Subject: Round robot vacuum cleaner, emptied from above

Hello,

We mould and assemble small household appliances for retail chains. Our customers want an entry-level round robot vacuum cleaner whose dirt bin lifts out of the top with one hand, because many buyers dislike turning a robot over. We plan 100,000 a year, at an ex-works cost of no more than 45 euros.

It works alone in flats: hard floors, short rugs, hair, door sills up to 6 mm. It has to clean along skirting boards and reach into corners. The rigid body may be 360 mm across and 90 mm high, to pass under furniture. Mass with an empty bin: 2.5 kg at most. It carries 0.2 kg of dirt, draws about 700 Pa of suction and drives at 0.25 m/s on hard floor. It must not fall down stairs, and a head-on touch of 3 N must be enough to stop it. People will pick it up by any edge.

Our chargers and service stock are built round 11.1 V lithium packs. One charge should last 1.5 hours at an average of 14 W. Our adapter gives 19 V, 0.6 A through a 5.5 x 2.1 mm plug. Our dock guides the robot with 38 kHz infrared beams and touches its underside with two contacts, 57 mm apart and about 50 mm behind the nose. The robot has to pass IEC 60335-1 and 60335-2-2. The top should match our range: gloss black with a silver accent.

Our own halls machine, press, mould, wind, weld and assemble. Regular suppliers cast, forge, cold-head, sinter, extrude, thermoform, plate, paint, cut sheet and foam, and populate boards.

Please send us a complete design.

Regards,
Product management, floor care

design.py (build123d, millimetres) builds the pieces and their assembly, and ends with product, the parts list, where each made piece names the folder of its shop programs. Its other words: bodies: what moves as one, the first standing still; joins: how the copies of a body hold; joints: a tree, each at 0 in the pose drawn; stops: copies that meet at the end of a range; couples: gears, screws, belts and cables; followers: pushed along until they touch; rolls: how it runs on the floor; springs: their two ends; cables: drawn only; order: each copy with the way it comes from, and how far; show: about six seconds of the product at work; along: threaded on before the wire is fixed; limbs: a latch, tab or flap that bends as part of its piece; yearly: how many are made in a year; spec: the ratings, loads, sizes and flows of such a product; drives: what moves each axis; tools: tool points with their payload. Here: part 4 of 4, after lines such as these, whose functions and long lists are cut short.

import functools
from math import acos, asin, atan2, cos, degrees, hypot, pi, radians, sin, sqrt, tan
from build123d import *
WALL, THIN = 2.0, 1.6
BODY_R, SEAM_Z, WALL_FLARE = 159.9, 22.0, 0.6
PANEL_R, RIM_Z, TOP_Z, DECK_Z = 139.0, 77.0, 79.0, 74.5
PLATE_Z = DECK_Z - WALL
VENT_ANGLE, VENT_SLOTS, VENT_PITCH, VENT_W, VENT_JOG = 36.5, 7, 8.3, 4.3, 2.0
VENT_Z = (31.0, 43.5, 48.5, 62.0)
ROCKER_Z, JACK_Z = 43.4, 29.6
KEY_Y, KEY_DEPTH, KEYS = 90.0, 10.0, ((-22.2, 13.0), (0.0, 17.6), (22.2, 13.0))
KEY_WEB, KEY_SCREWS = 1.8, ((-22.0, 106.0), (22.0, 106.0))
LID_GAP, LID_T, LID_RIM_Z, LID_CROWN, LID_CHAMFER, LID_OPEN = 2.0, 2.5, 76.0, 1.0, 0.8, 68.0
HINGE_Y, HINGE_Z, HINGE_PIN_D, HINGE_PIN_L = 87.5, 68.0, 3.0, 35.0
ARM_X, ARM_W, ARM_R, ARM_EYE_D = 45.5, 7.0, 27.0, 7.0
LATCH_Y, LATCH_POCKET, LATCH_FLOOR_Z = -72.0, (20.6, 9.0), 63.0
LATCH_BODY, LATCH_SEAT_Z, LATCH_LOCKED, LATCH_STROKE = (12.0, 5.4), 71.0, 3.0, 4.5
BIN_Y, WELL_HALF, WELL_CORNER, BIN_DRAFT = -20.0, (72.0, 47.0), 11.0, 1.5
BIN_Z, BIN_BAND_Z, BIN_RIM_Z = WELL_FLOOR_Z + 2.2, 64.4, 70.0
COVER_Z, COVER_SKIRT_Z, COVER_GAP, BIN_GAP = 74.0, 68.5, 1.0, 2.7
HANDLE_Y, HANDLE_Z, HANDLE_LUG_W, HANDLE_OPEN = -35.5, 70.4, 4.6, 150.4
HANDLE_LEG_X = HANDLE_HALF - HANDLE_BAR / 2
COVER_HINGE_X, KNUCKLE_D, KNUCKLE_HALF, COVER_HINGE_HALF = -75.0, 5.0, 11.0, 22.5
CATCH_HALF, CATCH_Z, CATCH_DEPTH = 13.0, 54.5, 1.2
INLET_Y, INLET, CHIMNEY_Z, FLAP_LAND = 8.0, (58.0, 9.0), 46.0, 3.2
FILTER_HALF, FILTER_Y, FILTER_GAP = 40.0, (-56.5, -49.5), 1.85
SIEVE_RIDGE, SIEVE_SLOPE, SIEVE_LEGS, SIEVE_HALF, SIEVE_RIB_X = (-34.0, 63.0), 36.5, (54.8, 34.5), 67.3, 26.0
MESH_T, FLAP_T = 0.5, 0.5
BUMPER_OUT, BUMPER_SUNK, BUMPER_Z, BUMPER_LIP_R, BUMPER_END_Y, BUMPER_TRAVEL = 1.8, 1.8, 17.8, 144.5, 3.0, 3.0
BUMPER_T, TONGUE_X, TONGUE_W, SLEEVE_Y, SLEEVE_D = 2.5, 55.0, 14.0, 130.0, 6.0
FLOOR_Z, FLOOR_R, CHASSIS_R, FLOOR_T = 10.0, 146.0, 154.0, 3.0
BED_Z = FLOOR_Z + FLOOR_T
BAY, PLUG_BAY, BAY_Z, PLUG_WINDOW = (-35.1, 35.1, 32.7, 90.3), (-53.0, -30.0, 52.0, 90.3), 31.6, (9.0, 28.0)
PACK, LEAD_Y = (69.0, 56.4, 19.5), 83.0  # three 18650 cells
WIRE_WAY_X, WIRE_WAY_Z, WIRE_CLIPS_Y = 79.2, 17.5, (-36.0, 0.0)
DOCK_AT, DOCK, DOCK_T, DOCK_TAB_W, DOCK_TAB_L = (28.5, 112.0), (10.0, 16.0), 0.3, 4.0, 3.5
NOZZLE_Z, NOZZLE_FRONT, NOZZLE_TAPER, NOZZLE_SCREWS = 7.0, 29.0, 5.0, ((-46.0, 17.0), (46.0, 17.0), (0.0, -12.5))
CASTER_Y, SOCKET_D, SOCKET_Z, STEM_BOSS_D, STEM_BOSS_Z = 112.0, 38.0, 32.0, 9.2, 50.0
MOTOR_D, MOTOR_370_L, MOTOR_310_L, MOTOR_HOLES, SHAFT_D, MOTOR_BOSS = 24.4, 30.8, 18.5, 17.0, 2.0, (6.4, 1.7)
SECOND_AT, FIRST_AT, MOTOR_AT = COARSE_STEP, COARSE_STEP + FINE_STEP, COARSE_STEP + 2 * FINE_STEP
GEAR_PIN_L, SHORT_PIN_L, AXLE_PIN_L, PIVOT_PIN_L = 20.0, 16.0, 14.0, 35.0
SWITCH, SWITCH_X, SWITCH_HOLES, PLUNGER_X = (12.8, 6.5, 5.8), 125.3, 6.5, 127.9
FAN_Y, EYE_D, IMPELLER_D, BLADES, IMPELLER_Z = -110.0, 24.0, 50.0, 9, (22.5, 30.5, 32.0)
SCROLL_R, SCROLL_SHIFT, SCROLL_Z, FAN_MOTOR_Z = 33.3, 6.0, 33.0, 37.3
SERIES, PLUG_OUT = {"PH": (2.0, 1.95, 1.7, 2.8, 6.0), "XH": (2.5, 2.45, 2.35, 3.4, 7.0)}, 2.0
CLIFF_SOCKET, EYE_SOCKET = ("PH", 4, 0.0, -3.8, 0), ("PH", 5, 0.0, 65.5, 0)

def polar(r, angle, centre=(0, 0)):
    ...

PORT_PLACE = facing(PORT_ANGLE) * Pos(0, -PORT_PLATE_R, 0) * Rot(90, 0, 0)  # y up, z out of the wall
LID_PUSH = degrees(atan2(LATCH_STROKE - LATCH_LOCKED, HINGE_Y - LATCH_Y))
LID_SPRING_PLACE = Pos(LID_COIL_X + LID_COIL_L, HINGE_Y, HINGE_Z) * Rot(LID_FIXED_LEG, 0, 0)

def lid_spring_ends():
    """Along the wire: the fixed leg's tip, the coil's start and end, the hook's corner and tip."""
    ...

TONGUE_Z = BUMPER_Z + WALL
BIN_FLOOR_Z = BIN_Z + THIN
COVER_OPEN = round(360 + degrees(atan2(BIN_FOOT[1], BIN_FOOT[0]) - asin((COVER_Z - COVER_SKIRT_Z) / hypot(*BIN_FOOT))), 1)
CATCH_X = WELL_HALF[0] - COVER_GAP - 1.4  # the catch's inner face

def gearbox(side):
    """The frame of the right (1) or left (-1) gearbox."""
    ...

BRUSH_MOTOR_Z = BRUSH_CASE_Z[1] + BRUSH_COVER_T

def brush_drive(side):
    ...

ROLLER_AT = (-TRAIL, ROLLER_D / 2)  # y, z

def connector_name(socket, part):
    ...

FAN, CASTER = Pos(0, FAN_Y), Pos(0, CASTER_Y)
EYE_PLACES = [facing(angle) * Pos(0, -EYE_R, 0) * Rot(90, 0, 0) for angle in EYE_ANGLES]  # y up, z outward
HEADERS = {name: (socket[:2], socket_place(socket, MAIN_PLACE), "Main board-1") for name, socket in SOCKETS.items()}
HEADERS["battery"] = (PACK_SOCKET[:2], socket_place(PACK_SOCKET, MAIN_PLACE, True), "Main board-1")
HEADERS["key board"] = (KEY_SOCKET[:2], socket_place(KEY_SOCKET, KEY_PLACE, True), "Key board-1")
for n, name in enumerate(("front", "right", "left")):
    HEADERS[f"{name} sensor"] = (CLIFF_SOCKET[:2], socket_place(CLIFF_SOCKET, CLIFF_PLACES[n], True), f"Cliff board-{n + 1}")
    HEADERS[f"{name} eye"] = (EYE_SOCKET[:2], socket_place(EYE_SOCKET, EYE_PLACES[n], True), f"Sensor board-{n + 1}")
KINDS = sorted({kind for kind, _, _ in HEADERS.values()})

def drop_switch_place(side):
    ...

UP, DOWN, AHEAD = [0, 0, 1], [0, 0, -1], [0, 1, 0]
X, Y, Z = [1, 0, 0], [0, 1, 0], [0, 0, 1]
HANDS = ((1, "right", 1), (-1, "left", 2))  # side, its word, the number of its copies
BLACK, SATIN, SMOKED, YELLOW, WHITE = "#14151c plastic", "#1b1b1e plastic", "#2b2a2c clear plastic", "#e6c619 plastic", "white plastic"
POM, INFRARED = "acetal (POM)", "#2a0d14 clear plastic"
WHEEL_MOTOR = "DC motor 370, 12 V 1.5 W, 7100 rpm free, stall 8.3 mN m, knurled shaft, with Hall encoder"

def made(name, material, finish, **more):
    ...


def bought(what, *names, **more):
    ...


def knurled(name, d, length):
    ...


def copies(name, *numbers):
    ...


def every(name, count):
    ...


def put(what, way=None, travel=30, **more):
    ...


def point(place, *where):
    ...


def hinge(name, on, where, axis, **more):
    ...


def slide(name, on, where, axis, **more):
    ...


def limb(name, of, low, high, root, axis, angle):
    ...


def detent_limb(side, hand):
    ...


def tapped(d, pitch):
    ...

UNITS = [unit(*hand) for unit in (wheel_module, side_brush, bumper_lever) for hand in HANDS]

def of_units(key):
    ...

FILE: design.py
def connectors(part, *boards):
    """The copies of the headers or plugs on these boards."""
    kinds = [kind for kind, _, _ in HEADERS.values()]
    return [f"{connector_name(kind, part)}-{kinds[:k + 1].count(kind)}" for k, (kind, _, on) in enumerate(HEADERS.values()) if on in boards]


SENSOR_BOARDS = [f"{card}-{n}" for n in (1, 2, 3) for card in ("Cliff board", "Sensor board")]
BOARDS = ["Main board-1", "Key board-1", *SENSOR_BOARDS]
(*MAIN_HEADERS, PACK_HEADER), (*MAIN_PLUGS, PACK_PLUG) = (connectors(part, "Main board-1") for part in ("header", "plug"))
PORT_OUT = list(Plane(PORT_PLACE).z_dir)
BIN_OUT, CATCH_BEND, DETENT_BEND = 165, 7, 3.5
LID_RANGE = [0, round(LID_OPEN + LID_PUSH, 2)]
DETENTS = [f"{hand} detent" for _, hand, _ in HANDS]
BIN_FREE = {"bin": BIN_OUT, "lid": LID_OPEN, "bin catch": CATCH_BEND}  # the bin is emptied away from the robot
APRON_IN = [0, sin(radians(2 * SIEVE_SLOPE)), -cos(radians(2 * SIEVE_SLOPE))]


def wire(d, colour, corners, start_on="frame"):
    """A wire along straight runs, bent at each corner to a radius of 3.8 diameters."""
    corners = [Vector(*corner) for corner in corners]
    ways = [(b - a).normalized() for a, b in zip(corners, corners[1:])]
    through = [(corners[0], ways[0])]
    for corner, before, after in zip(corners[1:], ways, ways[1:]):
        setback = 3.8 * d * tan(radians(before.get_angle(after)) / 2)
        through += [(corner - before * setback, before), (corner + after * setback, after)]
    through.append((corners[-1], ways[-1]))
    return {
        "d": d, "finish": f"{colour} plastic",
        "through": [["frame" if k else start_on, list(where), list(way)] for k, (where, way) in enumerate(through)]
    }


def lead_out(name, number, run):
    """Where a wire leaves that pin of a plug, and the point so much further out."""
    (series, pins), place, _ = HEADERS[name]
    pitch, *_, height = SERIES[series]
    return [point(place, (number - (pins + 1) / 2) * pitch, 0, height + PLUG_OUT + out) for out in (0, run)]


def into(name, number, z):
    """The last two corners of a wire that comes at the level z to that pin of an upright plug."""
    x, y, top = lead_out(name, number, 0)[0]
    return [(x, y, z), (x, y, top)]


def rising(start, z):
    return [start, (start[0], start[1], z)]


def battery_lead():
    """75 long, and stowed as a loop beside the pack: the pack is plugged in while it lies outside its bay."""
    leads, x, y = [], PLUG_BAY[0] + 1.8, PLUG_BAY[2] + 2
    for k, (d, colour) in enumerate(((1.5, "black"), (1.0, "white"), (1.5, "red")), 1):
        z = FLOOR_Z + 9.6 - 1.7 * k
        corner, plug = into("battery", k, z)
        leads.append(wire(d, colour, [(-PACK[0] / 2, LEAD_Y, z), (x, LEAD_Y, z), (x, y, z), (corner[0], y, z), corner, plug]))
    return leads


def port_lead():
    rocker = [rising(point(PORT_PLACE, x, ROCKER_Z + 2.4, THIN - 15.5), z) for x, z in ((-3.5, 56), (3.5, 57.6))]
    jack = [[point(PORT_PLACE, x, JACK_Z, THIN - 13), *rising(point(PORT_PLACE, x, JACK_Z, THIN - 19), z)] for x, z in ((-1.5, 59.2), (1.5, 60.8))]
    way = lambda s: [(106, -50, 56 + s), (92, -57, 46 + s), (WIRE_WAY_X, -56, WIRE_WAY_Z + s), (WIRE_WAY_X, 17 - s, WIRE_WAY_Z + s), (70, 35, 61 - s)]
    return [
        wire(d, colour, start + way(1.6 * k) + into("port", k + 1, 61 - 1.6 * k))
        for k, (start, d, colour) in enumerate(zip(rocker + jack, (1.5, 1.5, 1.2, 1.2), ("red", "orange", "yellow", "black")))
    ]


def fan_lead():
    z = FAN_MOTOR_Z + MOTOR_370_L + 1.5
    way = lambda s, y: [
        (-1, y, z), (-24, y, z), (-66 - s, -88 - s, 67), (-WIRE_WAY_X, -62 + s, 66), (-WIRE_WAY_X, -60 + s, WIRE_WAY_Z + s),
        (-WIRE_WAY_X, 17 - s, WIRE_WAY_Z + s), (-70, 34, 63 - s)
    ]
    return [
        wire(1.3, colour, way(1.5 * k, FAN_Y + y) + into("fan", 2 - k, 63 - 1.5 * k)) for k, (colour, y) in enumerate((("black", 9), ("red", -9)))
    ]


COLOURS = ("red", "yellow", "white", "green", "black")


def sensor_lead(far, near, z):
    """Four wires from plug to plug, pin for pin."""
    return [wire(1.0, colour, into(far, k, z)[::-1] + into(near, k, z)) for k, colour in enumerate(COLOURS[:3] + COLOURS[4:], 1)]


def eye_lead(name, run, z):
    """Five wires, pin for pin, from a sensor board inward by run and on at the level z."""
    leads = []
    for k, colour in enumerate(COLOURS, 1):
        start, bend, low = lead_out(f"{name} eye", k, run) + lead_out(f"{name} eye", k, 2 * run)[1:]
        dip = [(*low[:2], z)] if z < bend[2] - 1 else []
        leads.append(wire(1.0, colour, [start, bend, *dip, *into(f"{name} wall", k, z)]))
    return leads

def key_lead():
    """180 long, and laid in two loops over the main board: it is plugged in while the top shell stands on edge beside the chassis."""
    z, reach, rows, leads = 53.5, 34.0, (75.0, 62.0, 49.0), []
    for k, colour in enumerate(COLOURS[::-1], 1):
        start, end, s = into("key board", k, z)[::-1], into("keys", k, z), 1.1 * (k - 3)
        loops = [
            (start[1][0], rows[0] - s), (-reach + s, rows[0] - s), (-reach + s, rows[1] + s), (reach + s, rows[1] + s), (reach + s, rows[2] - s),
            (end[0][0], rows[2] - s)
        ]
        leads.append(wire(1.0, colour, start + [(x, y, z) for x, y in loops] + end))
    return leads


def side_leads(side, hand, n):
    wheel, back = f"{hand} wheel", -MOTOR_370_L - 7
    leads = []
    for k, colour in enumerate(("red", "blue", "orange", "white", "black"), 1):
        socket = [point(gearbox(side), MOTOR_AT + 9, side * 1.5 * (3 - k), back - out) for out in (0, 4 + 1.2 * k)]
        leads.append(wire(1.0, colour, [socket[0], *rising(socket[1], 54)] + into(wheel, k, 54), f"{hand} arm"))
    for k, x, run, colour in ((5, -5.08, 4.5, "black"), (6, 5.08, 6, "green")):
        terminal, bend = (point(drop_switch_place(side), x, -SWITCH[1] - 3 - out, 0) for out in (0, run))
        leads.append(wire(1.0, colour, [terminal, bend, (side * 100, *bend[1:])] + into(wheel, k, bend[2])))
    # With plus on its red lead a brush motor turns its brush anticlockwise, seen from above. The left socket has its poles the other way round.
    for k, y, colour in ((1, -9, "red"), (2, 9, "black")):
        terminal = point(brush_drive(side), 0, y, BRUSH_MOTOR_Z + MOTOR_310_L + 2.5)
        leads.append(wire(1.0, colour, rising(terminal, terminal[2] + 3.9) + into(f"{hand} brush", k, terminal[2] + 3.9)))
    leads.append(wire(1.2, "red" if side > 0 else "black", rising((side * DOCK_AT[0], DOCK_AT[1] + 5, BED_Z + DOCK_T), 56) + into("dock", 3 - n, 56)))
    return leads + sensor_lead(f"{hand} sensor", f"{hand} cliff", 54) + eye_lead(hand, 14, EYE_SOCKET[3])


CABLES = [
    *battery_lead(), *port_lead(), *fan_lead(), *sensor_lead("front sensor", "front cliff", 54), *eye_lead("front", 11, 58), *key_lead(),
    *[lead for hand in HANDS for lead in side_leads(*hand)],
]

product = {
    "name": "Robot vacuum cleaner with top-loading bin",
    "yearly": 100000,
    "pieces": {
        **made("Chassis", "ABS", SATIN), **made("Top shell", "ABS", BLACK), **made("Top panel", "ABS", BLACK), **made("Control panel", "ABS", BLACK),
        **made("Ring", "ABS", "#b4b4bc paint"), **made("Keypad", "silicone", "#22262b rubber"), **made("Lid", "PC", BLACK),
        **made("Light pipe", "PC", "clear"), **made("Bumper window", "PC", INFRARED),
        **made("Lid spring", "spring steel", "spring steel", flexible=True), **made("Switch panel", "ABS", SATIN),
        **made("Bin", "PC", SMOKED), **made("Bin cover", "PC", SMOKED), **made("Handle", "ABS", YELLOW), **made("Flap", "rubber NR", "black rubber"),
        **made("Prefilter frame", "ABS", "#26262a plastic"), **made("Top mesh", "fabric", "#505148 fabric"),
        **made("Apron mesh", "fabric", "#505148 fabric"),
        **made("Filter frame", "ABS", "#55564e plastic"), **made("Filter gasket", "foam", "dark grey foam"),
        **made("Cover gasket", "foam", "dark grey foam"), **made("Inlet gasket", "foam", "dark grey foam"),
        **made("Outlet gasket", "foam", "dark grey foam"), **made("Duct gasket", "foam", "dark grey foam"),
        **made("Bumper", "ABS", BLACK), **made("Cushion", "rubber EPDM", "black rubber"), **made("Bumper sleeve", POM, SATIN),
        **made("Bumper lever", POM, WHITE), **made("Lever spring", "spring steel", "spring steel"),
        **made("Right wheel housing", "ABS", SATIN), **made("Left wheel housing", "ABS", SATIN), **made("Right gear case", "ABS", SATIN),
        **made("Left gear case", "ABS", SATIN),
        **made("Right gear cover", "ABS", SATIN), **made("Left gear cover", "ABS", SATIN), **made("Arm spring", "spring steel", "spring steel"),
        **made("Pinion", "PA6", WHITE), **made("First gear", POM, WHITE), **made("Second gear", "PA6", WHITE), **made("Output gear", POM, WHITE),
        **made("Brush gear", "PA6", WHITE),
        **made("Hub", "ABS", SATIN), **made("Tyre", "TPE", "#55575c rubber"),
        **made("Brush case", POM, SATIN), **made("Brush cover", "ABS", SATIN), **made("Brush hub", "TPU", "#e6c619 rubber"),
        **made("Fan duct", "ABS", SATIN), **made("Fan cover", "ABS", SATIN), **made("Impeller", "PA6-GF30", "#cfcfc8 plastic"),
        **made("Caster fork", POM, "#55575c plastic"), **made("Caster roller", "PA6", "#8a8c90 plastic"),
        **made("Caster stem", "cold-heading steel C10C", "zinc steel"),
        **made("Nozzle", "ABS", YELLOW), **made("Scraper", "TPE", "#55575c rubber"), **made("Battery door", "ABS", SATIN),
        **made("Dock plate", "brass C260", "nickel", set=True), **made("Cliff window", "PC", INFRARED),
        **made("Main board", "FR4", "green"), **made("Key board", "FR4", "green"), **made("Cliff board", "FR4", "green"),
        **made("Sensor board", "FR4", "green"),
        **bought("TAPPING 2.9x9.5", "Case screw", "Housing screw", "Wheel screw", "Duct screw", "Fan screw", "Nozzle screw", "Door screw"),
        **bought("TAPPING 2.9x13", "Brush drive screw", "Bumper screw"), **bought("TAPPING 2.2x9.5", "Gearbox screw"),
        **bought("TAPPING 2.2x6.5", "Board screw", "Key board screw", "Cliff screw", "Brush screw"),
        **bought(
            "flange head tapping screw 2.9 x 6.5", "Hinge screw", "Lever screw", material="steel", finish="zinc steel", grams=0.9,
            threads=[{"male": True, "d": 2.9, "pitch": -1.1, "from": [0, 0, 0], "to": [0, 0, -6.5]}]
        ),
        # The motor screws come with a nylon locking patch
        **bought("ISO7045 M3x5", "Motor screw"), **bought("ISO7045 M2x4", "Brush motor screw"),
        **bought("ISO2338 3x14", "Axle pin"), **bought("ISO2338 2x20", "Gear pin"), **bought("ISO2338 2x16", "Brush gear pin"),
        **bought("ISO2338 3x35", "Hinge pin"), **bought("DIN6799 2.3", "Pivot clip"),
        **bought("headed steel pin 3 x 35 with a groove for an E-clip", "Pivot pin", material="steel", finish="zinc steel", grams=2.1),
        **knurled("Roller pin", 3, 18),
        **knurled("Handle pin", 2, SHORT_PIN_L), **knurled("Cover pin", 2, 2 * COVER_HINGE_HALF),
        **bought("BEARING 688", "Bearing inner ring", "Bearing outer ring"),
        **bought(
            "wire grip ring 4.5 x 0.4 for a 4 mm caster stem", "Caster clip", material="spring steel", finish="spring steel", grams=0.01,
            flexible=True
        ),
        **bought("SWITCH rocker", "Rocker"), **bought("JACK 5.5x2.1", "Jack"), **bought("ISO4035 M8x1", "Jack nut"),
        **bought(WHEEL_MOTOR, "Wheel motor", material="steel", finish="zinc steel", grams=58, threads=tapped(3, 0.5)),
        **bought(WHEEL_MOTOR, "Wheel rotor", material="steel", finish="steel", grams=3),
        **bought(
            "DC motor 370, 12 V 9 W, 16000 rpm, knurled shaft", "Fan motor", material="steel", finish="zinc steel", grams=54, threads=tapped(3, 0.5)
        ),
        **bought("DC motor 370, 12 V 9 W, 16000 rpm, knurled shaft", "Fan rotor", material="steel", finish="steel", grams=1),
        **bought(
            "DC motor 310, 12 V 1 W, 9000 rpm, knurled shaft", "Brush motor", material="steel", finish="zinc steel", grams=29, threads=tapped(2, 0.4)
        ),
        **bought("DC motor 310, 12 V 1 W, 9000 rpm, knurled shaft", "Brush rotor", material="steel", finish="steel", grams=0.6),
        **bought(
            "lithium-ion battery pack 3S1P 18650, 11.1 V 2200 mAh, with protection board and thermistor", "Battery", material="PVC",
            finish="#2f6fd0 plastic", grams=155
        ),
        **bought("push-push latch, snap-in, with its spring", "Latch", material=POM, finish=SATIN, grams=2),
        **bought("push-push latch, snap-in, with its spring", "Latch plunger", material=POM, finish="#3a3a40 plastic", grams=0.5),
        **bought("long-stroke microswitch 12.8 x 5.8, 3 mm travel, 30 V 0.1 A", "Drop switch", material="PA6", finish=SATIN, grams=0.7),
        **bought("long-stroke microswitch 12.8 x 5.8, 3 mm travel, 30 V 0.1 A", "Drop plunger", material=POM, finish="red plastic", grams=0.05),
        **bought("slotted optical switch ITR9608", "Optical switch", material="PC", finish=SATIN, grams=0.8),
        **{
            connector_name(kind, part): {
                "bought": f"JST {kind[0]} {part}, {kind[1]} pins", "material": "PA6", "finish": "#ecebe0 plastic", "grams": kind[1] / 10
            }
            for kind in KINDS for part in ("header", "plug")
        },
        **bought("mini-pleat filter pack, electret fleece E10, 77 x 39 x 6", "Pleat pack", material="paper", finish="white", grams=2),
        **bought("nylon bristle tuft 2.6 x 69.5", "Tuft", material="PA6", finish="black plastic", grams=0.3, flexible=True),
    },
    "bodies": {
        "frame": ["Chassis-1"],
        "lid": ["Lid-1"],
        "latch": ["Latch plunger-1"],
        "bin": ["Bin-1", "Cover pin-1", "Flap-1"],
        "prefilter": ["Prefilter frame-1", "Top mesh-1", "Apron mesh-1"],
        "filter": ["Filter frame-1", "Pleat pack-1", *every("Filter gasket", 2)],
        "bin cover": ["Bin cover-1", "Cover gasket-1", *every("Handle pin", 2)],
        "handle": ["Handle-1"],
        "bumper": ["Bumper-1", "Bumper window-1", "Cushion-1"],
        "fan": ["Fan rotor-1", "Impeller-1"],
        "caster": ["Caster fork-1", "Caster stem-1", "Caster clip-1", "Roller pin-1"],
        "caster roller": ["Caster roller-1"],
        **{name: parts for unit in UNITS for name, parts in unit["bodies"].items()},
    },
    "joins": [
        ["Ring-1", "Top shell-1", "glue"], ["Top panel-1", "Top shell-1", "glue"], ["Control panel-1", "Top shell-1", "glue"],
        ["Latch-1", "Top shell-1", "snap"],
        ["Inlet gasket-1", "Nozzle-1", "glue"], ["Outlet gasket-1", "Fan duct-1", "glue"], ["Duct gasket-1", "Chassis-1", "glue"],
        ["Cover gasket-1", "Bin cover-1", "glue"],
        ["Cover pin-1", "Bin-1", "press"], ["Flap-1", "Bin-1", "glue"], ["Top mesh-1", "Prefilter frame-1", "glue"],
        ["Apron mesh-1", "Prefilter frame-1", "glue"], ["Pleat pack-1", "Filter frame-1", "glue"],
        ["Bumper window-1", "Bumper-1", "glue"],
        ["Cushion-1", "Bumper-1", "glue"], ["Impeller-1", "Fan rotor-1", "press"], ["Caster stem-1", "Caster fork-1", "press"],
        ["Roller pin-1", "Caster fork-1", "press"],
        ["Caster clip-1", "Caster stem-1", "snap"], ["Rocker-1", "Switch panel-1", "snap"],
        *[[gasket, "Filter frame-1", "glue"] for gasket in every("Filter gasket", 2)],
        *[[pin, "Bin cover-1", "press"] for pin in every("Handle pin", 2)],
        *[[plate, "Chassis-1", "stake"] for plate in every("Dock plate", 2)],
        *[[window, "Chassis-1", "glue"] for window in every("Cliff window", 6)],
        *[[gate, "Main board-1", "solder"] for gate in every("Optical switch", 2)],
        *[[socket, card, "solder"] for card in BOARDS for socket in connectors("header", card)],
        *[[male, socket, "press"] for male, socket in zip(connectors("plug", *BOARDS), connectors("header", *BOARDS))],
        *of_units("joins"),
    ],
    "joints": [
        hinge("lid", "frame", (ARM_X, HINGE_Y, HINGE_Z), X, range=LID_RANGE),
        slide("latch", "frame", (0, LATCH_Y, LATCH_SEAT_Z), Z, range=[-LATCH_STROKE, 0]),
        slide(
            "bin", "frame", (0, BIN_Y, BIN_BAND_Z), Z, range=[0, BIN_OUT], comes_out=True, after=dict.fromkeys(DETENTS, DETENT_BEND), holds_by="hand"
        ),
        hinge(
            "bin cover", "bin", (COVER_HINGE_X, BIN_Y, COVER_SKIRT_Z), [0, -1, 0], range=[0, COVER_OPEN], after=BIN_FREE,
            holds_by=["Bin cover-1", "Bin-1"]
        ),
        hinge("handle", "bin cover", (HANDLE_LEG_X, HANDLE_Y, HANDLE_Z), X, range=[0, HANDLE_OPEN], holds_by="hand"),
        slide("prefilter", "bin", (0, *SIEVE_RIDGE), Z, range=[0, 45], comes_out=True, holds_by="hand", after={**BIN_FREE, "bin cover": COVER_OPEN}),
        slide(
            "filter", "bin", (0, sum(FILTER_Y) / 2, BIN_BAND_Z), Z, range=[0, 45], comes_out=True, holds_by="hand",
            after={**BIN_FREE, "bin cover": COVER_OPEN}
        ),
        slide("bumper", "frame", (TONGUE_X, SLEEVE_Y, TONGUE_Z), Y, range=[-BUMPER_TRAVEL, 0]),
        hinge("fan", "frame", (0, FAN_Y, FAN_MOTOR_Z), Z),
        hinge("caster", "frame", (0, CASTER_Y, SOCKET_Z + 4), Z),
        hinge("caster roller", "caster", point(CASTER, 0, *ROLLER_AT), [-1, 0, 0]),
        *of_units("joints"),
    ],
    "limbs": [
        limb(
            "bin catch", "Bin cover-1", (CATCH_X - 0.2, BIN_Y - CATCH_HALF - 1, CATCH_Z - 5),
            (CATCH_X + 7, BIN_Y + CATCH_HALF + 1, COVER_SKIRT_Z - 0.1), (CATCH_X + 0.7, BIN_Y, COVER_SKIRT_Z), [0, -1, 0], CATCH_BEND
        ),
        limb(
            "flap", "Flap-1", (-INLET[0], INLET_Y - INLET[1], CHIMNEY_Z - 1), (INLET[0], INLET_Y + INLET[1] / 2, CHIMNEY_Z + 1),
            (0, INLET_Y + INLET[1] / 2, CHIMNEY_Z + FLAP_T), [-1, 0, 0], 50
        ),
        *[detent_limb(side, hand) for side, hand, _ in HANDS],
        *[
            limb(
                f"key {n}", "Keypad-1", (x - w / 2 - 0.2, KEY_Y - KEY_DEPTH / 2 - 0.2, PLATE_Z - 1),
                (x + w / 2 + 0.2, KEY_Y + KEY_DEPTH / 2 + 0.2, TOP_Z + 1), (x, KEY_Y + KEY_DEPTH / 2 + KEY_WEB, DECK_Z), X, 3
            )
            for n, (x, w) in enumerate(KEYS, 1)
        ],
    ],
    "stops": [
        *[{"joint": "lid", "at": end, "between": ["Lid-1", stop]} for end, stop in zip(LID_RANGE, ("Top shell-1", "Latch plunger-1"))],
        {"joint": "handle", "at": HANDLE_OPEN, "between": ["Handle-1", "Bin cover-1"]},
        {"joint": "bin cover", "at": COVER_OPEN, "between": ["Bin cover-1", "Bin-1"]},
        *[{"joint": "bumper", "at": end, "between": ["Bumper-1", "Bumper sleeve-1"]} for end in (-BUMPER_TRAVEL, 0)],
        *of_units("stops"),
    ],
    "couples": of_units("couples"),
    "followers": [{"joint": "latch", "between": ["Latch plunger-1", "Lid-1"], "toward": 1}, *of_units("followers")],
    "springs": [
        {
            "copy": "Lid spring-1", "from": ["frame", point(LID_SPRING_PLACE, *lid_spring_ends()[0])],
            "to": ["lid", point(LID_SPRING_PLACE, *lid_spring_ends()[-1])]
        },
        *of_units("springs"),
    ],
    "drives": [
        {"joint": "fan", "by": ["Fan motor-1", "Fan rotor-1"], "rated": 0.004, "peak": 0.012, "speed": 88800, "brake": False}, *of_units("drives")
    ],
    "tools": [{"on": "Bin-1", "at": [0, BIN_Y + 10, BIN_FLOOR_Z + 10], "payload_kg": 0.2}],
    "rolls": {"along": Y, "wheels": [["right wheel", "Tyre-1"], ["left wheel", "Tyre-2"], ["caster roller", "Caster roller-1"]]},
    # Rails. VBAT: the pack, 11.1 V, 1.3 A running and 3 A at most, through a 3 A fuse and the rocker, which cuts off the drives and the controller;
    # a 15 V suppressor takes what the wheel motors generate when the robot is pushed.
    # +3V3: an AP63203 step-down, 0.2 A, from VBAT, for the STM32 and the key board. VSENS: 3.3 V, 0.15 A in pulses, for all sensors;
    # the controller switches it off to sleep, and the pack then gives under 0.2 mA.
    # Charge: 19 V 0.6 A from the jack or the dock plates; a BQ24610 gives 12.6 V at 0.5 A on the pack's side of the rocker. It reads the
    # thermistor itself, charges only from 0 to 45 C, and stops at 50 mA or after 6 hours, whatever the controller does.
    # Pack and its thermistor: battery lead, J1. Rocker and jack: port lead, J2. Dock plates: J12.
    # Fan: AO3400 low-side switch, 0.7 A, fan lead, J3. Side brushes: an AO3400 each, 0.1 A, J9 and, with its poles reversed, J10.
    # Each of the three has a shunt to an analogue input, and is switched off when it stalls.
    # Wheel motors: a DRV8871 each, limited to 0.94 A, J5 and J6, whose plugs also bring the Hall encoders and the drop switches to the STM32.
    # Cliff sensors: analogue inputs, emitters pulsed by an AO3400, J7, J8 and J11. Keys and lamps: J4. The bumper's switches sit on the board.
    # Sensor boards, J13 to J15: each has a 38 kHz receiver for the dock's beams, and a pulsed pair by which the robot slows to 100 mm/s
    # before an obstacle (it then stops in 0.6 of the bumper's 3) and follows a wall.
    "cables": CABLES,
    "order": [
        *of_units("order"),
        {
            "group": "fan motor",
            "steps": [put("Fan cover-1"), put(["Fan motor-1", "Fan rotor-1"], UP), put(copies("Motor screw", 5, 6), DOWN), put("Impeller-1", DOWN)]
        },
        {"group": "fan", "steps": [put("Fan duct-1"), put("@fan motor", UP), put(every("Fan screw", 4), UP), put("Outlet gasket-1", UP)]},
        {
            "group": "caster",
            "steps": [
                put("Caster fork-1"), put("Caster stem-1", UP), put("Caster clip-1", UP, 8), put("Caster roller-1", DOWN), put("Roller pin-1", X)
            ]
        },
        {
            "group": "switch panel",
            "steps": [put("Switch panel-1"), put("Jack-1", PORT_OUT), put("Jack nut-1", [-v for v in PORT_OUT]), put("Rocker-1", PORT_OUT)]
        },
        {"group": "main board", "steps": [put("Main board-1"), put(every("Optical switch", 2), UP), put(MAIN_HEADERS, UP), put(PACK_HEADER, DOWN)]},
        {"group": "key board", "steps": [put("Key board-1"), put(connectors("header", "Key board-1"), DOWN)]},
        *[
            {"group": f"cliff sensor {n}", "steps": [put(card), put(connectors("header", card), UP)]}
            for n, card in enumerate(every("Cliff board", 3), 1)
        ],
        *[
            {"group": f"eye {n}", "steps": [put(card), put(connectors("header", card), inward), put(connectors("plug", card), inward)]}
            for n, (card, inward) in enumerate(zip(every("Sensor board", 3), [-Plane(place).z_dir for place in EYE_PLACES]), 1)
        ],
        {"group": "nozzle", "steps": [put("Nozzle-1"), put("Scraper-1", UP), put("Inlet gasket-1", UP)]},
        {"group": "bumper", "steps": [put("Bumper-1"), put("Bumper window-1", AHEAD), put("Cushion-1", AHEAD)]},
        {"group": "top", "steps": [
            put("Top shell-1"), put("Ring-1", UP), put("Top panel-1", UP), put("Keypad-1", UP), put(every("Light pipe", 2), UP),
            put("Control panel-1", UP), put(["Latch-1", "Latch plunger-1"], UP),
            put("Lid-1", turn={"at": [0, HINGE_Y - 6.5, HINGE_Z + 25.5], "axis": X, "angle": -28}, path=[[0, -0.3, 1], [0, -4.5, 3.8], [0, 0, 40]]),
            put("Lid spring-1", path=[[0, 0, -20]]),
            put("Hinge pin-1", [-1, 0, 0], 36), put("Hinge pin-2", X, 36), put(every("Hinge screw", 4), DOWN),
            put("@key board", DOWN), put(every("Key board screw", 2), DOWN), put(connectors("plug", "Key board-1"), DOWN),
        ]},
        {"group": "prefilter", "steps": [put("Prefilter frame-1"), put("Apron mesh-1", APRON_IN), put("Top mesh-1", DOWN, 40)]},
        {
            "group": "filter",
            "steps": [put("Filter frame-1"), put("Pleat pack-1", AHEAD), put("Filter gasket-1", X), put("Filter gasket-2", [-1, 0, 0])]
        },
        {
            "group": "bin cover",
            "steps": [
                put("Bin cover-1"), put("Handle-1", UP), put("Handle pin-1", X, 35), put("Handle pin-2", [-1, 0, 0], 35), put("Cover gasket-1", DOWN)
            ]
        },
        {
            "group": "bin",
            "steps": [
                put("Bin-1"), put("Flap-1", UP), put("@prefilter", UP, 50), put("@filter", UP, 50), put("@bin cover", UP),
                put("Cover pin-1", AHEAD, 50)
            ]
        },
        put("Chassis-1"), put(every("Dock plate", 2), DOWN), put(every("Cliff window", 6), DOWN), *[put(f"@cliff sensor {n}", UP) for n in (1, 2, 3)],
        put(every("Cliff screw", 6), UP), put(connectors("plug", *every("Cliff board", 3)), UP),
        put("@caster", DOWN, 50), put("@nozzle", DOWN), put(every("Nozzle screw", 3), DOWN),
        put("@right module", UP, 70), put("@left module", UP, 70), put(every("Housing screw", 6), UP),
        put("@right brush drive", UP, 50), put("@left brush drive", UP, 50), put(every("Brush drive screw", 6), UP),
        *[put(f"@eye {n}", UP) for n in (1, 2, 3)],
        put("Duct gasket-1", UP), put("@fan", UP, 50), put(every("Duct screw", 4), UP), put("@switch panel", UP, 40),
        put("@main board", UP), put(every("Board screw", 4), UP), put(every("Bumper lever", 2), UP), put(every("Lever screw", 2), UP),
        put(every("Lever spring", 2), UP), put(MAIN_PLUGS, UP, 50),
        put("@top", UP, 80), put(every("Case screw", 8), DOWN, 70), put("@bumper", AHEAD, 60), put(every("Bumper sleeve", 2), DOWN),
        put(every("Bumper screw", 2), DOWN),
        put(PACK_PLUG, DOWN), put("Battery-1", DOWN), put("Battery door-1", DOWN), put(every("Door screw", 2), DOWN),
        put("@right brush", DOWN), put("@left brush", DOWN), put(every("Brush screw", 2), DOWN), put("@bin", UP, 60),
    ],
    "show": [
        {"move": {"lid": LID_OPEN}, "seconds": 1},
        {"move": {"roll": 250, "right brush": 900, "left brush": 900, "fan": 7200}, "seconds": 2, "steady": True},
        {"move": {"bumper": -BUMPER_TRAVEL}, "seconds": 0.2},
        {"move": {"bumper": 0, "roll": 0, "caster": 180, "right brush": 1440, "left brush": 1440, "fan": 14400}, "seconds": 1.2},
        {"move": {"lid": 0}, "seconds": 0.8},
        {"move": {"handle": 90, **dict.fromkeys(DETENTS, DETENT_BEND)}, "seconds": 0.5},
        {"move": {"bin": 55}, "seconds": 0.8},
        {"move": {"bin": 0}, "seconds": 0.6},
        {"move": {"handle": 0, **dict.fromkeys(DETENTS, 0)}, "seconds": 0.4},
    ],
    "spec": {
        "grams": 2100, "size": [324, None, None], "volts": 11.1, "watts": 14, "run_hours": 1.5,
        "flows": [{
            "of": "air", "bar": 0.007, "in": [0, INLET_Y, NOZZLE_Z + 2], "out": [*polar(BODY_R - 5, VENT_ANGLE - 90), VENT_Z[2] + 6],
            "open": {"flap": 50}, "bore": 3
        }],
    },
}
